**Kick-off: bellows shaft coupling for servo drives**

Builders of small machines ask us for a short metal bellows coupling to join a servo motor to a lead screw. It must pass motion without lost movement and spare the bearings when the two shafts are slightly out of line. We expect to sell 4,000 a year.

**Mates with**
- Two plain steel shafts, 10 mm h6, each with 15 mm of free length. The fitter can clean them first.
- The shafts must not be marked, and the coupling must come off and go back on.
- The fitter works with hand tools through an opening in the side of the motor housing.

**Room and mass**
- It turns inside a 38 mm bore, misalignment included.
- Length 45 mm at most; mass 70 g at most, because the motor has to accelerate it.

**Duty**
- Peak torque 6 Nm in both directions, with no backlash.
- Torsional stiffness at least 1,500 Nm/rad.
- Misalignment of 1.5 degrees and 0.08 mm parallel offset together; 0.3 mm along the axis on its own.
- Side load on the bearings no more than 25 N at 0.08 mm offset.
- Up to 6,000 rpm for 20,000 hours without maintenance.
- Dry indoor machines, -20 to 100 °C.

**Cost and making**
- Works cost no more than 16 euros.
- Our trade is small turned and milled parts. We have no press for forming thin-walled metal, and one fitter does all the assembly, in batches.

The designer's answer:

**What the bellows has to survive**

The brief pulls two ways. Torque and stiffness want a large, thick-walled bellows; bearing load wants a thin one. At 6,000 rpm for 20,000 hours the misalignment bends the wall 6,000 × 60 × 20,000 = 7.2 billion times, so bending stress must stay under the endurance limit. I design for 7.5 Nm, a quarter above the asked peak, and for 2 degrees where the angle comes alone.

We can't form such a bellows here, so it is bought: hydroformed from seam-welded 304 tube, with straight cuffs sized by its maker. The bore limits the crests, and I set them at 33.5 mm. Forming allows crests of about 1.6 times the roots; 21 mm roots give 33.5 / 21 = 1.6. Deep folds are soft in bending, so I use all of that ratio.

The wall is 0.12 mm. At the roots, with a mean radius of 10.56 mm, 7.5 Nm gives a shear of 7,500 / (2π × 10.56² × 0.12) = 89 MPa, which 304 carries easily. I estimate 240 N/mm sideways, or 19 N at 0.08 mm offset. Bending stiffness goes with the cube of the wall, so 0.2 mm would give over four times that load and fail the 25 N limit.

There are three folds at 2.5 mm pitch. A fourth would ease the side load and still fit, at 42.5 mm overall. Three should meet the limit, so I keep the shorter coupling. Beyond each outer root the wall rises again and turns into a cuff of 29.5 mm bore, not one of root size. That puts two more short flanks to work and gives the cuff joint a longer lever.

**Joining foil to a hub**

The bellows is steel foil, and the hubs have to be light. Each hub is about 7,600 mm³. In steel the pair would weigh 119 g, against 70 g allowed for everything; in aluminium it is 43 g. That rules out welding, since stainless foil won't fusion-weld to aluminium.

Glue would be strong enough: 7.5 Nm is only 510 N at the cuff. But every coupling in a batch would need its own fixture while it cures. I choose a steel ring swaged down over the cuff, which is finished when the die opens.

The hub has a 29.46 mm spigot, a push fit with 0.04 mm of play in the cuff. The ring is turned from S355 tube, 3.8 mm wide, and slips over the cuff with 0.1 mm of play. Swaging takes it past yield, and I aim for 0.08 mm of interference afterwards, shared by ring and spigot. With 6.9 mm² of section at its 355 MPa yield, the ring presses with 2π × 355 × 6.9 = 15.4 kN in all. At a friction of 0.15 and a radius of 14.7 mm that holds 34 Nm.

Heat costs some of this. At 100 °C the aluminium outgrows the steel by about 0.027 mm and stretches the ring for good; at -20 °C it shrinks away by another 0.014 mm. About half the interference remains, or some 17 Nm, still twice what is needed.

The ring's bore edges are rounded to 0.3 mm, so it leaves the foil about 0.5 mm before the cuff starts to bend. Its outer edges have 0.8 mm bevels that the die's groove takes. It is zinc plated before assembly.

**Gripping the shaft without squeezing the spigot**

Set screws would mark the shafts. A separate cap with two screws grips well, but adds a piece and a screw at each end, and the 16 euro target argues against that. I cut the jaw out of the hub itself. A 1.2 mm slit runs in from one side through the bore and stops short of the other. A 0.8 mm cross slot, 7.4 mm from the face, frees the half ring from the rest of the hub. What remains is a jaw hanging on a web, closed by one screw, while the spigot stays out of the bending.

The screw is a stock ISO 4762 M3 × 10, class 12.9, with a locking patch, tightened to 2.3 Nm. Depending on friction it pulls with 3.1 to 4.3 kN. It stands 11 mm from the shaft's axis and the web pivots about 12 mm away on the other side, so the shaft is pressed with 23/12 of the screw's pull. At the low end that is 5.9 kN, and with a dry friction of 0.15 the clamp holds 2 × 0.15 × 5,900 × 0.005 = 8.8 Nm. At a friction of 0.10, as on an oily shaft, it holds 5.9 Nm, just short of the peak. The shafts must therefore be degreased.

At 4.3 kN the screw head presses its seat with at least 4,300 / 14.7 = 290 MPa. That is above the yield of 6082, about 260 MPa, so the hub is 7075-T6. The web carries 4,300 × 11/12 = 3.9 kN over some 40 mm², about 100 MPa on average. I estimate 280 MPa near the slot's corner, against a yield of about 500.

The hub is 30.8 mm across, which keeps the screw head inside the rim by about 0.25 mm and leaves a shoulder that stops cuff and ring. The thread engages over 5.8 mm, nearly two diameters.

Swaging would also close any bore that lay under the ring, and an H7 bore on an h6 shaft may have no play to spare. So the spigot is recessed to 16 mm, 6 mm deep, as far as the cross slot. Only the outer 8 mm of the hub touches the shaft, well within its 15 mm.

**Making and assembling**

One hub serves both ends, as does one ring, so each runs in batches from 8,000 a year. The hub is turned from bar in two chuckings, then slotted, drilled, tapped and slit on the mill. Slitting comes after boring, so the bore is cut round. The slit is made with a 40 mm saw, whose arc leaves a web that thickens towards the cross slot. Hubs are tumbled and clear anodised, with bore and thread masked.

The fitter slips a ring over each cuff and pushes in the hubs on one mandrel through both bores, with the screws on opposite sides. He stands the coupling on one hub, so that the ring lies on its shoulder, and swages that ring; then he turns it over for the other. The screws go in last.

**Check against the brief**

- Shafts: met. The bores are 10 mm H7, and a smooth jaw grips without a point and can be released. Less its bore's 0.4 mm chamfer it bears over 7 mm, and presses on average with at most 4,300 × 23/12 / (10 × 7) = 118 MPa, well below a steel shaft's yield.
- Access: met if the housing's opening faces the screws; each takes a 2.5 mm key from the side.
- Swing: met. The rings are 33.6 mm across, about 34.3 mm with misalignment, in a 38 mm bore.
- Length: met, 40 mm of 45.
- Mass: met, about 60 g of 70: hubs 43, rings 11, bellows 5, screws 2.
- Torque: to be tested. By calculation the clamp is the weakest joint, at 8.8 Nm on degreased shafts; crimp and clamp samples are to be tested both ways. The 8.8 Nm has yet to be corrected for the locking patch's drag and for heat, as the hub outgrows the shaft.
- Backlash: no joint in the torque path has play, so there is none unless clamp or crimp slips; the torque tests must settle that.
- Stiffness: to be tested; I estimate 2,260 Nm/rad.
- Misalignment and life: to be tested. I estimate 200 MPa of bending with angle and offset together, against an endurance limit near 240. Torque and the weld seam, where the wall is 0.16 mm, must still go into that sum. The stress at 0.3 mm along the axis isn't worked out yet and must be before release.
- Side load: to be tested, estimated at 19 N. A longer coupling would be gentler; this is the price of 40 mm.
- Speed: to be tested. Opposed screws cancel much of the imbalance, but both cross slots open to the same side and theirs adds up; what remains must be calculated first.
- Temperature: to be tested. By calculation the crimp keeps about half its grip; crimp and clamp samples are to be tested hot and cold.
- Cost: not costed; bellows, swaging die and our own hours have to be added up against the 16 euros. The common hub and ring, the one-piece jaw and the stock screws serve it.

Three weak spots stay. Tightening a hub with no shaft in it bends the web, so the fitting instructions must forbid it. The sharp corner of the slot may yield locally; it needs a radius, which isn't in the model yet. And 7075 can crack in salt or standing coolant, so the coupling is for dry machines only. The bellows sizes still need its maker's agreement.

design.py (build123d, millimetres) builds the pieces and their assembly, and ends with product, the parts list, where each made piece names the folder of its shop programs. Its other words: bodies: what moves as one, the first standing still; joins: how the copies of a body hold; joints: a tree, each at 0 in the pose drawn; holds_by: the pair that keeps a setting, or hand, or load; flexible: thin and springy; followers: pushed along until they touch; springs: their two ends; order: each copy with the way it comes from, and how far; show: about six seconds of the product at work; stands: false if it is held, hung or bolted down; set: formed after fitting; comes_out: pulls right out; spins: how it spins; flexes: a piece that bends as the hinge; part_of: the larger machine; limbs: a latch, tab or flap that bends as part of its piece; yearly: how many are made in a year; spec: the ratings, loads, sizes and flows of such a product.

FILE: design.py
"""Short metal bellows coupling with two clamping hubs, for 10 mm shafts."""
import math

from build123d import *

LENGTH = 40

# Hub: its outer face lies on z = 0, with the jaw on the -y side and the screw on the +x side
HUB_D, HUB_L, RIM_CHAMFER = 30.8, 10, 0.7
BORE, BORE_CHAMFER = 10, 0.4  # ISO 286 H7, for a degreased h6 motor shaft
SPIGOT_L, LEAD_IN = 4, 0.3
RECESS_D, RECESS_DEPTH, RECESS_R = 16, 6, 0.4  # the spigot springs under the ring, clear of the shaft
RELIEF_W, RELIEF_DEPTH = 0.8, 0.2  # lets the cuff reach the shoulder
JAW_W, SLOT_W, SLOT_PAST = 7.4, 0.8, 1.8  # the cross slot ends a little past the axis
SLIT_W, SLIT_DEPTH, SLIT_END, SAW_D = 1.2, 7.8, 14.2, 40  # the saw's run-out leaves the jaw's web
SAW_Z = SLIT_DEPTH - SAW_D / 2
SAW_X = math.sqrt((SAW_D / 2) ** 2 - SAW_Z**2) - SLIT_END
SCREW_X, SCREW_Z, SEAT_H, COUNTERBORE = 11, JAW_W / 2, 3.6, 5.8
CLEARANCE = 3.4  # ISO 273 medium for M3
WEB_X, SCREW_TRAVEL = -12, 0.25  # the jaw's pivot; the head's travel to full torque, 0.2 at most on an h6 shaft

# Clamp screw: ISO 4762 M3, class 12.9
THREAD, PITCH, HEAD_D, HEAD_H, KEY, KEY_DEPTH = 3, 0.5, 5.5, 3, 2.5, 1.65
SCREW_L, SCREW_TORQUE = 10, 2.3  # mm and Nm

# Bellows, hydroformed from welded tube, with its cuffs as swaged: its middle lies on z = 0
CREST_D, FOLDS, FOLD_PITCH = 33.5, 3, 2.5
END_BEND, SHOULDER = 1.15, 0.6  # the two outer roots, and the turn from there into the cuffs
ROOT_D, WALL, CUFF_BORE = 21, 0.12, 29.5
SEAM_W, SEAM_H, SEAM_ANGLE = 0.6, 0.02, 25  # the tube's lengthwise weld, rolled nearly flush
BELLOWS_L, BEND = LENGTH - 2 * HUB_L, FOLD_PITCH / 4
PUSH_FIT = 0.04  # the spigot's play in the cuff before swaging
SPIGOT_D = CUFF_BORE - PUSH_FIT

# Crimp ring, as swaged: it squeezes the cuff onto the spigot
RING_D, RING_W, RING_CHAMFER, RING_EDGE_R = 33.6, 3.8, 0.8, 0.3
RING_PLAY = 0.1  # on the cuff before swaging, so that the hub's shoulder stops the ring
GRIP = 0.08  # interference left by swaging, in ring and spigot together; over half outlasts 120 C
RING_BORE = SPIGOT_D + 2 * WALL - GRIP

REAR_TURN = 5  # the rear hub stands a little turned: no key sets the angle between the hubs
MISALIGNMENT, TORQUE = 2, 7.5  # rated degrees and peak Nm

UP = (Align.CENTER, Align.CENTER, Align.MIN)
DOWN = (Align.CENTER, Align.CENTER, Align.MAX)
SEAT = Pos(SCREW_X, -SEAT_H, SCREW_Z) * Rot(90, 0, 0)


def make_hub():
    with BuildPart() as hub:
        Cylinder(HUB_D / 2, HUB_L, align=UP)
        chamfer(hub.edges().sort_by(Axis.Z)[0], RIM_CHAMFER)
        # Spigot with its relief
        with Locations((0, 0, HUB_L)):
            Cylinder(SPIGOT_D / 2 - RELIEF_DEPTH, RELIEF_W, align=UP)
        with Locations((0, 0, HUB_L + RELIEF_W)):
            Cylinder(SPIGOT_D / 2, SPIGOT_L - RELIEF_W, align=UP)
        chamfer(hub.edges().sort_by(Axis.Z)[-1], LEAD_IN)
        # Recess, down to the cross slot
        with Locations((0, 0, HUB_L + SPIGOT_L)):
            Hole(RECESS_D / 2, RECESS_DEPTH)
        fillet(hub.edges(Select.LAST).filter_by(GeomType.CIRCLE).sort_by(Axis.Z)[0], RECESS_R)
        chamfer(hub.faces().sort_by(Axis.Z)[-1].inner_wires()[0].edges(), BORE_CHAMFER)
        # Bore
        Hole(BORE / 2)
        chamfer(hub.faces().sort_by(Axis.Z)[0].inner_wires()[0].edges(), BORE_CHAMFER)
        # Cross slot
        with Locations((0, SLOT_PAST, JAW_W)):
            Box(HUB_D, HUB_D, SLOT_W, align=(Align.CENTER, Align.MAX, Align.MIN), mode=Mode.SUBTRACT)
        # Slit
        with BuildSketch(Plane.XZ):
            SlotCenterPoint((SAW_X + HUB_D / 2, SAW_Z), (SAW_X, SAW_Z), SAW_D)
        extrude(amount=SLIT_W / 2, both=True, mode=Mode.SUBTRACT)
        # Counterbore and clearance hole in the jaw, M3 through the fixed half
        with Locations(SEAT):
            Cylinder(COUNTERBORE / 2, HUB_D, align=UP, mode=Mode.SUBTRACT)
            Cylinder(CLEARANCE / 2, SEAT_H, align=DOWN, mode=Mode.SUBTRACT)
            Cylinder(THREAD / 2, HUB_D, align=DOWN, mode=Mode.SUBTRACT)
    return hub.part


def wall_line():
    """The middle of the bellows' wall from cuff to cuff, as (radius, height)."""
    cuff = (SPIGOT_D + WALL) / 2
    # Each bend: the radius at which it begins, its own radius and its angle
    crest = ((CREST_D - WALL) / 2 - BEND, BEND, 180)
    root = ((ROOT_D + WALL) / 2 + BEND, BEND, -180)
    end_root = ((ROOT_D + WALL) / 2 + END_BEND, END_BEND, -180)
    shoulder = (cuff - SHOULDER, SHOULDER, 90)
    cuff_start = FOLDS * FOLD_PITCH / 2 - BEND + 2 * END_BEND + SHOULDER
    with BuildLine() as line:
        last = Line((cuff, -BELLOWS_L / 2), (cuff, -cuff_start))
        last = JernArc(last @ 1, last % 1, SHOULDER, 90)
        for reach, radius, angle in [end_root, crest, *[root, crest] * (FOLDS - 1), end_root, shoulder]:
            last = Line(last @ 1, (reach, (last @ 1).Y))
            last = JernArc(last @ 1, last % 1, radius, angle)
        Line(last @ 1, (cuff, BELLOWS_L / 2))
    return line.wire()


def make_bellows():
    wall = wall_line()
    with BuildPart() as bellows:
        with BuildSketch(Plane.XZ):
            trace(wall, line_width=WALL)
        revolve(axis=Axis.Z)
        # Weld seam over the folds; on the cuffs it is flush
        seam_arc = math.degrees(SEAM_W / (CREST_D / 2))
        with BuildSketch(Plane.XZ.rotated((0, 0, SEAM_ANGLE - seam_arc / 2))):
            trace(wall.order_edges()[1:-1], line_width=WALL + 2 * SEAM_H)
        revolve(axis=Axis.Z, revolution_arc=seam_arc)
    return bellows.part


def make_crimp_ring(outside=RING_D, bore=RING_BORE):
    with BuildPart() as ring:
        Cylinder(outside / 2, RING_W, align=UP)
        chamfer(ring.edges().filter_by(GeomType.CIRCLE), RING_CHAMFER)
        # The bore's edges are rounded, so that neither creases the cuff
        Hole(bore / 2)
        fillet(ring.edges(Select.LAST).filter_by(GeomType.CIRCLE), RING_EDGE_R)
    return ring.part


def make_clamp_screw():
    with BuildPart() as screw:
        Cylinder(HEAD_D / 2, HEAD_H, align=UP)
        chamfer(screw.edges().sort_by(Axis.Z)[-1], PITCH / 2)
        Cylinder(THREAD / 2, SCREW_L, align=DOWN)
        chamfer(screw.edges().sort_by(Axis.Z)[0], 0.7 * PITCH)
        with BuildSketch(Plane.XY.offset(HEAD_H)):
            RegularPolygon(KEY / 2, 6, major_radius=False)
        extrude(amount=-KEY_DEPTH, mode=Mode.SUBTRACT)
    return screw.part


AXIS_Z = RING_D / 2
MIDDLE = Pos(0, 0, AXIS_Z) * Rot(-90, 0, 0)
FRONT = MIDDLE * Pos(0, 0, -LENGTH / 2)
REAR = MIDDLE * Rot(0, 0, -REAR_TURN) * Rot(0, 180, 0) * Pos(0, 0, -LENGTH / 2)

if __name__ == "__main__":
    hub, ring, screw = make_hub(), make_crimp_ring(), make_clamp_screw()
    assembly = Compound(children=[
        MIDDLE * make_bellows(),  # Bellows-1
        *[end * hub for end in (FRONT, REAR)],  # Hub
        *[end * Pos(0, 0, HUB_L) * ring for end in (FRONT, REAR)],  # Crimp ring
        *[end * SEAT * screw for end in (FRONT, REAR)],  # Clamp screw
    ])

# Each end: its name, its copies' number, its screw's seat and its jaw's pivot
ENDS = [(side, n, Plane(end * SEAT), Plane(end * Pos(WEB_X, 0, SCREW_Z)))
        for side, n, end in (("front", 1, FRONT), ("rear", 2, REAR))]
TIGHT = 360 * SCREW_TRAVEL / PITCH
JAW_SWING = math.degrees(SCREW_TRAVEL / (SCREW_X - WEB_X))
SCREW_OUT = -360 * math.ceil((SCREW_L - SEAT_H - SLIT_W / 2) / PITCH)

product = {
    "name": "Metal bellows coupling",
    "yearly": 4000,
    "part_of": "servo drive",
    "stands": False,  # it hangs on the machine's two shafts
    "pieces": {
        # Clear anodised but for bore and thread; the finish names the look
        "Hub": {"folder": "hub", "material": "aluminium 7075-T6", "finish": "aluminium",
                "threads": [{"male": False, "d": THREAD, "pitch": PITCH, "from": [SCREW_X, SLIT_W / 2, SCREW_Z],
                             "to": [SCREW_X, math.sqrt((HUB_D / 2) ** 2 - SCREW_X**2), SCREW_Z]}]},
        # From a bellows maker, as formed and not annealed, with the cuffs sized, trimmed and deburred
        "Bellows": {"bought": f"hydroformed metal bellows {ROOT_D} x {CREST_D} x {WALL}, {FOLDS} folds, "
                              f"cuffs {CUFF_BORE} H9, {BELLOWS_L} long",
                    "material": "stainless steel 304", "finish": "stainless steel", "flexible": True},
        "Crimp ring": {"folder": "crimp_ring", "material": "structural steel S355", "finish": "zinc steel", "set": True},
        # Class 12.9 with a DIN 267-28 locking patch on the thread
        "Clamp screw": {"bought": f"ISO4762 M{THREAD}x{SCREW_L}", "finish": "blackened steel"},
    },
    "bodies": {
        "front end": ["Hub-1", "Crimp ring-1", "Bellows-1"],
        "rear end": ["Hub-2", "Crimp ring-2"],
        "front screw": ["Clamp screw-1"],
        "rear screw": ["Clamp screw-2"],
    },
    "joins": [[f"{piece}-{n}", "Bellows-1", "crimp"] for piece in ("Hub", "Crimp ring") for n in (1, 2)],
    "joints": [
        # The bellows bends so far about any cross axis, or gives 0.4 either way along its axis, or 0.1 across it.
        {"name": "bend", "type": "hinge", "on": "front end", "moves": "rear end", "at": [0, 0, AXIS_Z],
         "axis": [0, 0, 1], "range": [-MISALIGNMENT, MISALIGNMENT], "flexes": "Bellows-1"},
        *[{"name": f"{side} screw", "type": "screw", "on": f"{side} end", "moves": f"{side} screw",
           "at": list(seat.origin), "axis": list(-seat.z_dir), "pitch": PITCH, "range": [SCREW_OUT, TIGHT],
           "comes_out": True, "holds_by": [f"Clamp screw-{n}", f"Hub-{n}"]} for side, n, seat, web in ENDS],
    ],
    # The jaw turns on its web until the machine's shaft stops it, then bends round that shaft; one pivot
    "limbs": [{"name": f"{side} jaw", "of": f"Hub-{n}",
               "box": [[-HUB_D, -HUB_D, -1], [HUB_D, 0, JAW_W + SLOT_W / 2]],
               "at": list(web.origin), "axis": list(web.z_dir), "range": [0, JAW_SWING]} for side, n, seat, web in ENDS],
    "followers": [{"joint": f"{side} jaw", "between": [f"{side} jaw", f"Clamp screw-{n}"], "toward": -1}
                  for side, n, seat, web in ENDS],
    # The bellows is a spring in every direction, unloaded as drawn and held all round each cuff
    "springs": [{"copy": "Bellows-1", "from": ["front end", [SPIGOT_D / 2, -BELLOWS_L / 2, AXIS_Z]],
                 "to": ["rear end", [SPIGOT_D / 2, BELLOWS_L / 2, AXIS_Z]]}],
    # The machine's shafts, which are not drawn, carry and turn the coupling
    "spins": {"axis": [0, 1, 0], "at": [0, 0, AXIS_Z]},
    "order": [
        {"put": ["Bellows-1"]},
        {"put": ["Crimp ring-1"], "from": [0, -1, 0], "travel": 10},
        {"put": ["Crimp ring-2"], "from": [0, 1, 0], "travel": 10},
        {"put": ["Hub-1"], "from": [0, -1, 0], "travel": 20},
        {"put": ["Hub-2"], "from": [0, 1, 0], "travel": 20},
        # With both hubs on one mandrel, each end in turn stands on its hub, so that the ring lies on the shoulder,
        # and is swaged in a segmented die whose groove takes the ring's bevels
        *[{"put": [f"Clamp screw-{n}"], "from": list(seat.z_dir), "travel": 25} for side, n, seat, web in ENDS],
    ],
    "show": [
        {"move": {"front screw": -1080, "rear screw": -1080}, "seconds": 0.6},
        {"move": {"front screw": TIGHT, "rear screw": TIGHT}, "seconds": 1},
        {"move": {"bend": MISALIGNMENT}, "seconds": 0.5},
        {"move": {"bend": -MISALIGNMENT}, "seconds": 0.8},
        {"move": {"bend": 0}, "seconds": 0.5},
        {"move": {"spin": 720}, "seconds": 3, "steady": True},
    ],
    # Spin is no joint: its torque passes from bore to bore. The screws take theirs only on a shaft
    "spec": {"size": [RING_D, LENGTH, RING_D],
             "loads": [{"joint": "spin", "newton_metres": TORQUE},
                       *[{"joint": f"{side} screw", "newton_metres": SCREW_TORQUE} for side, *_ in ENDS]]},
}
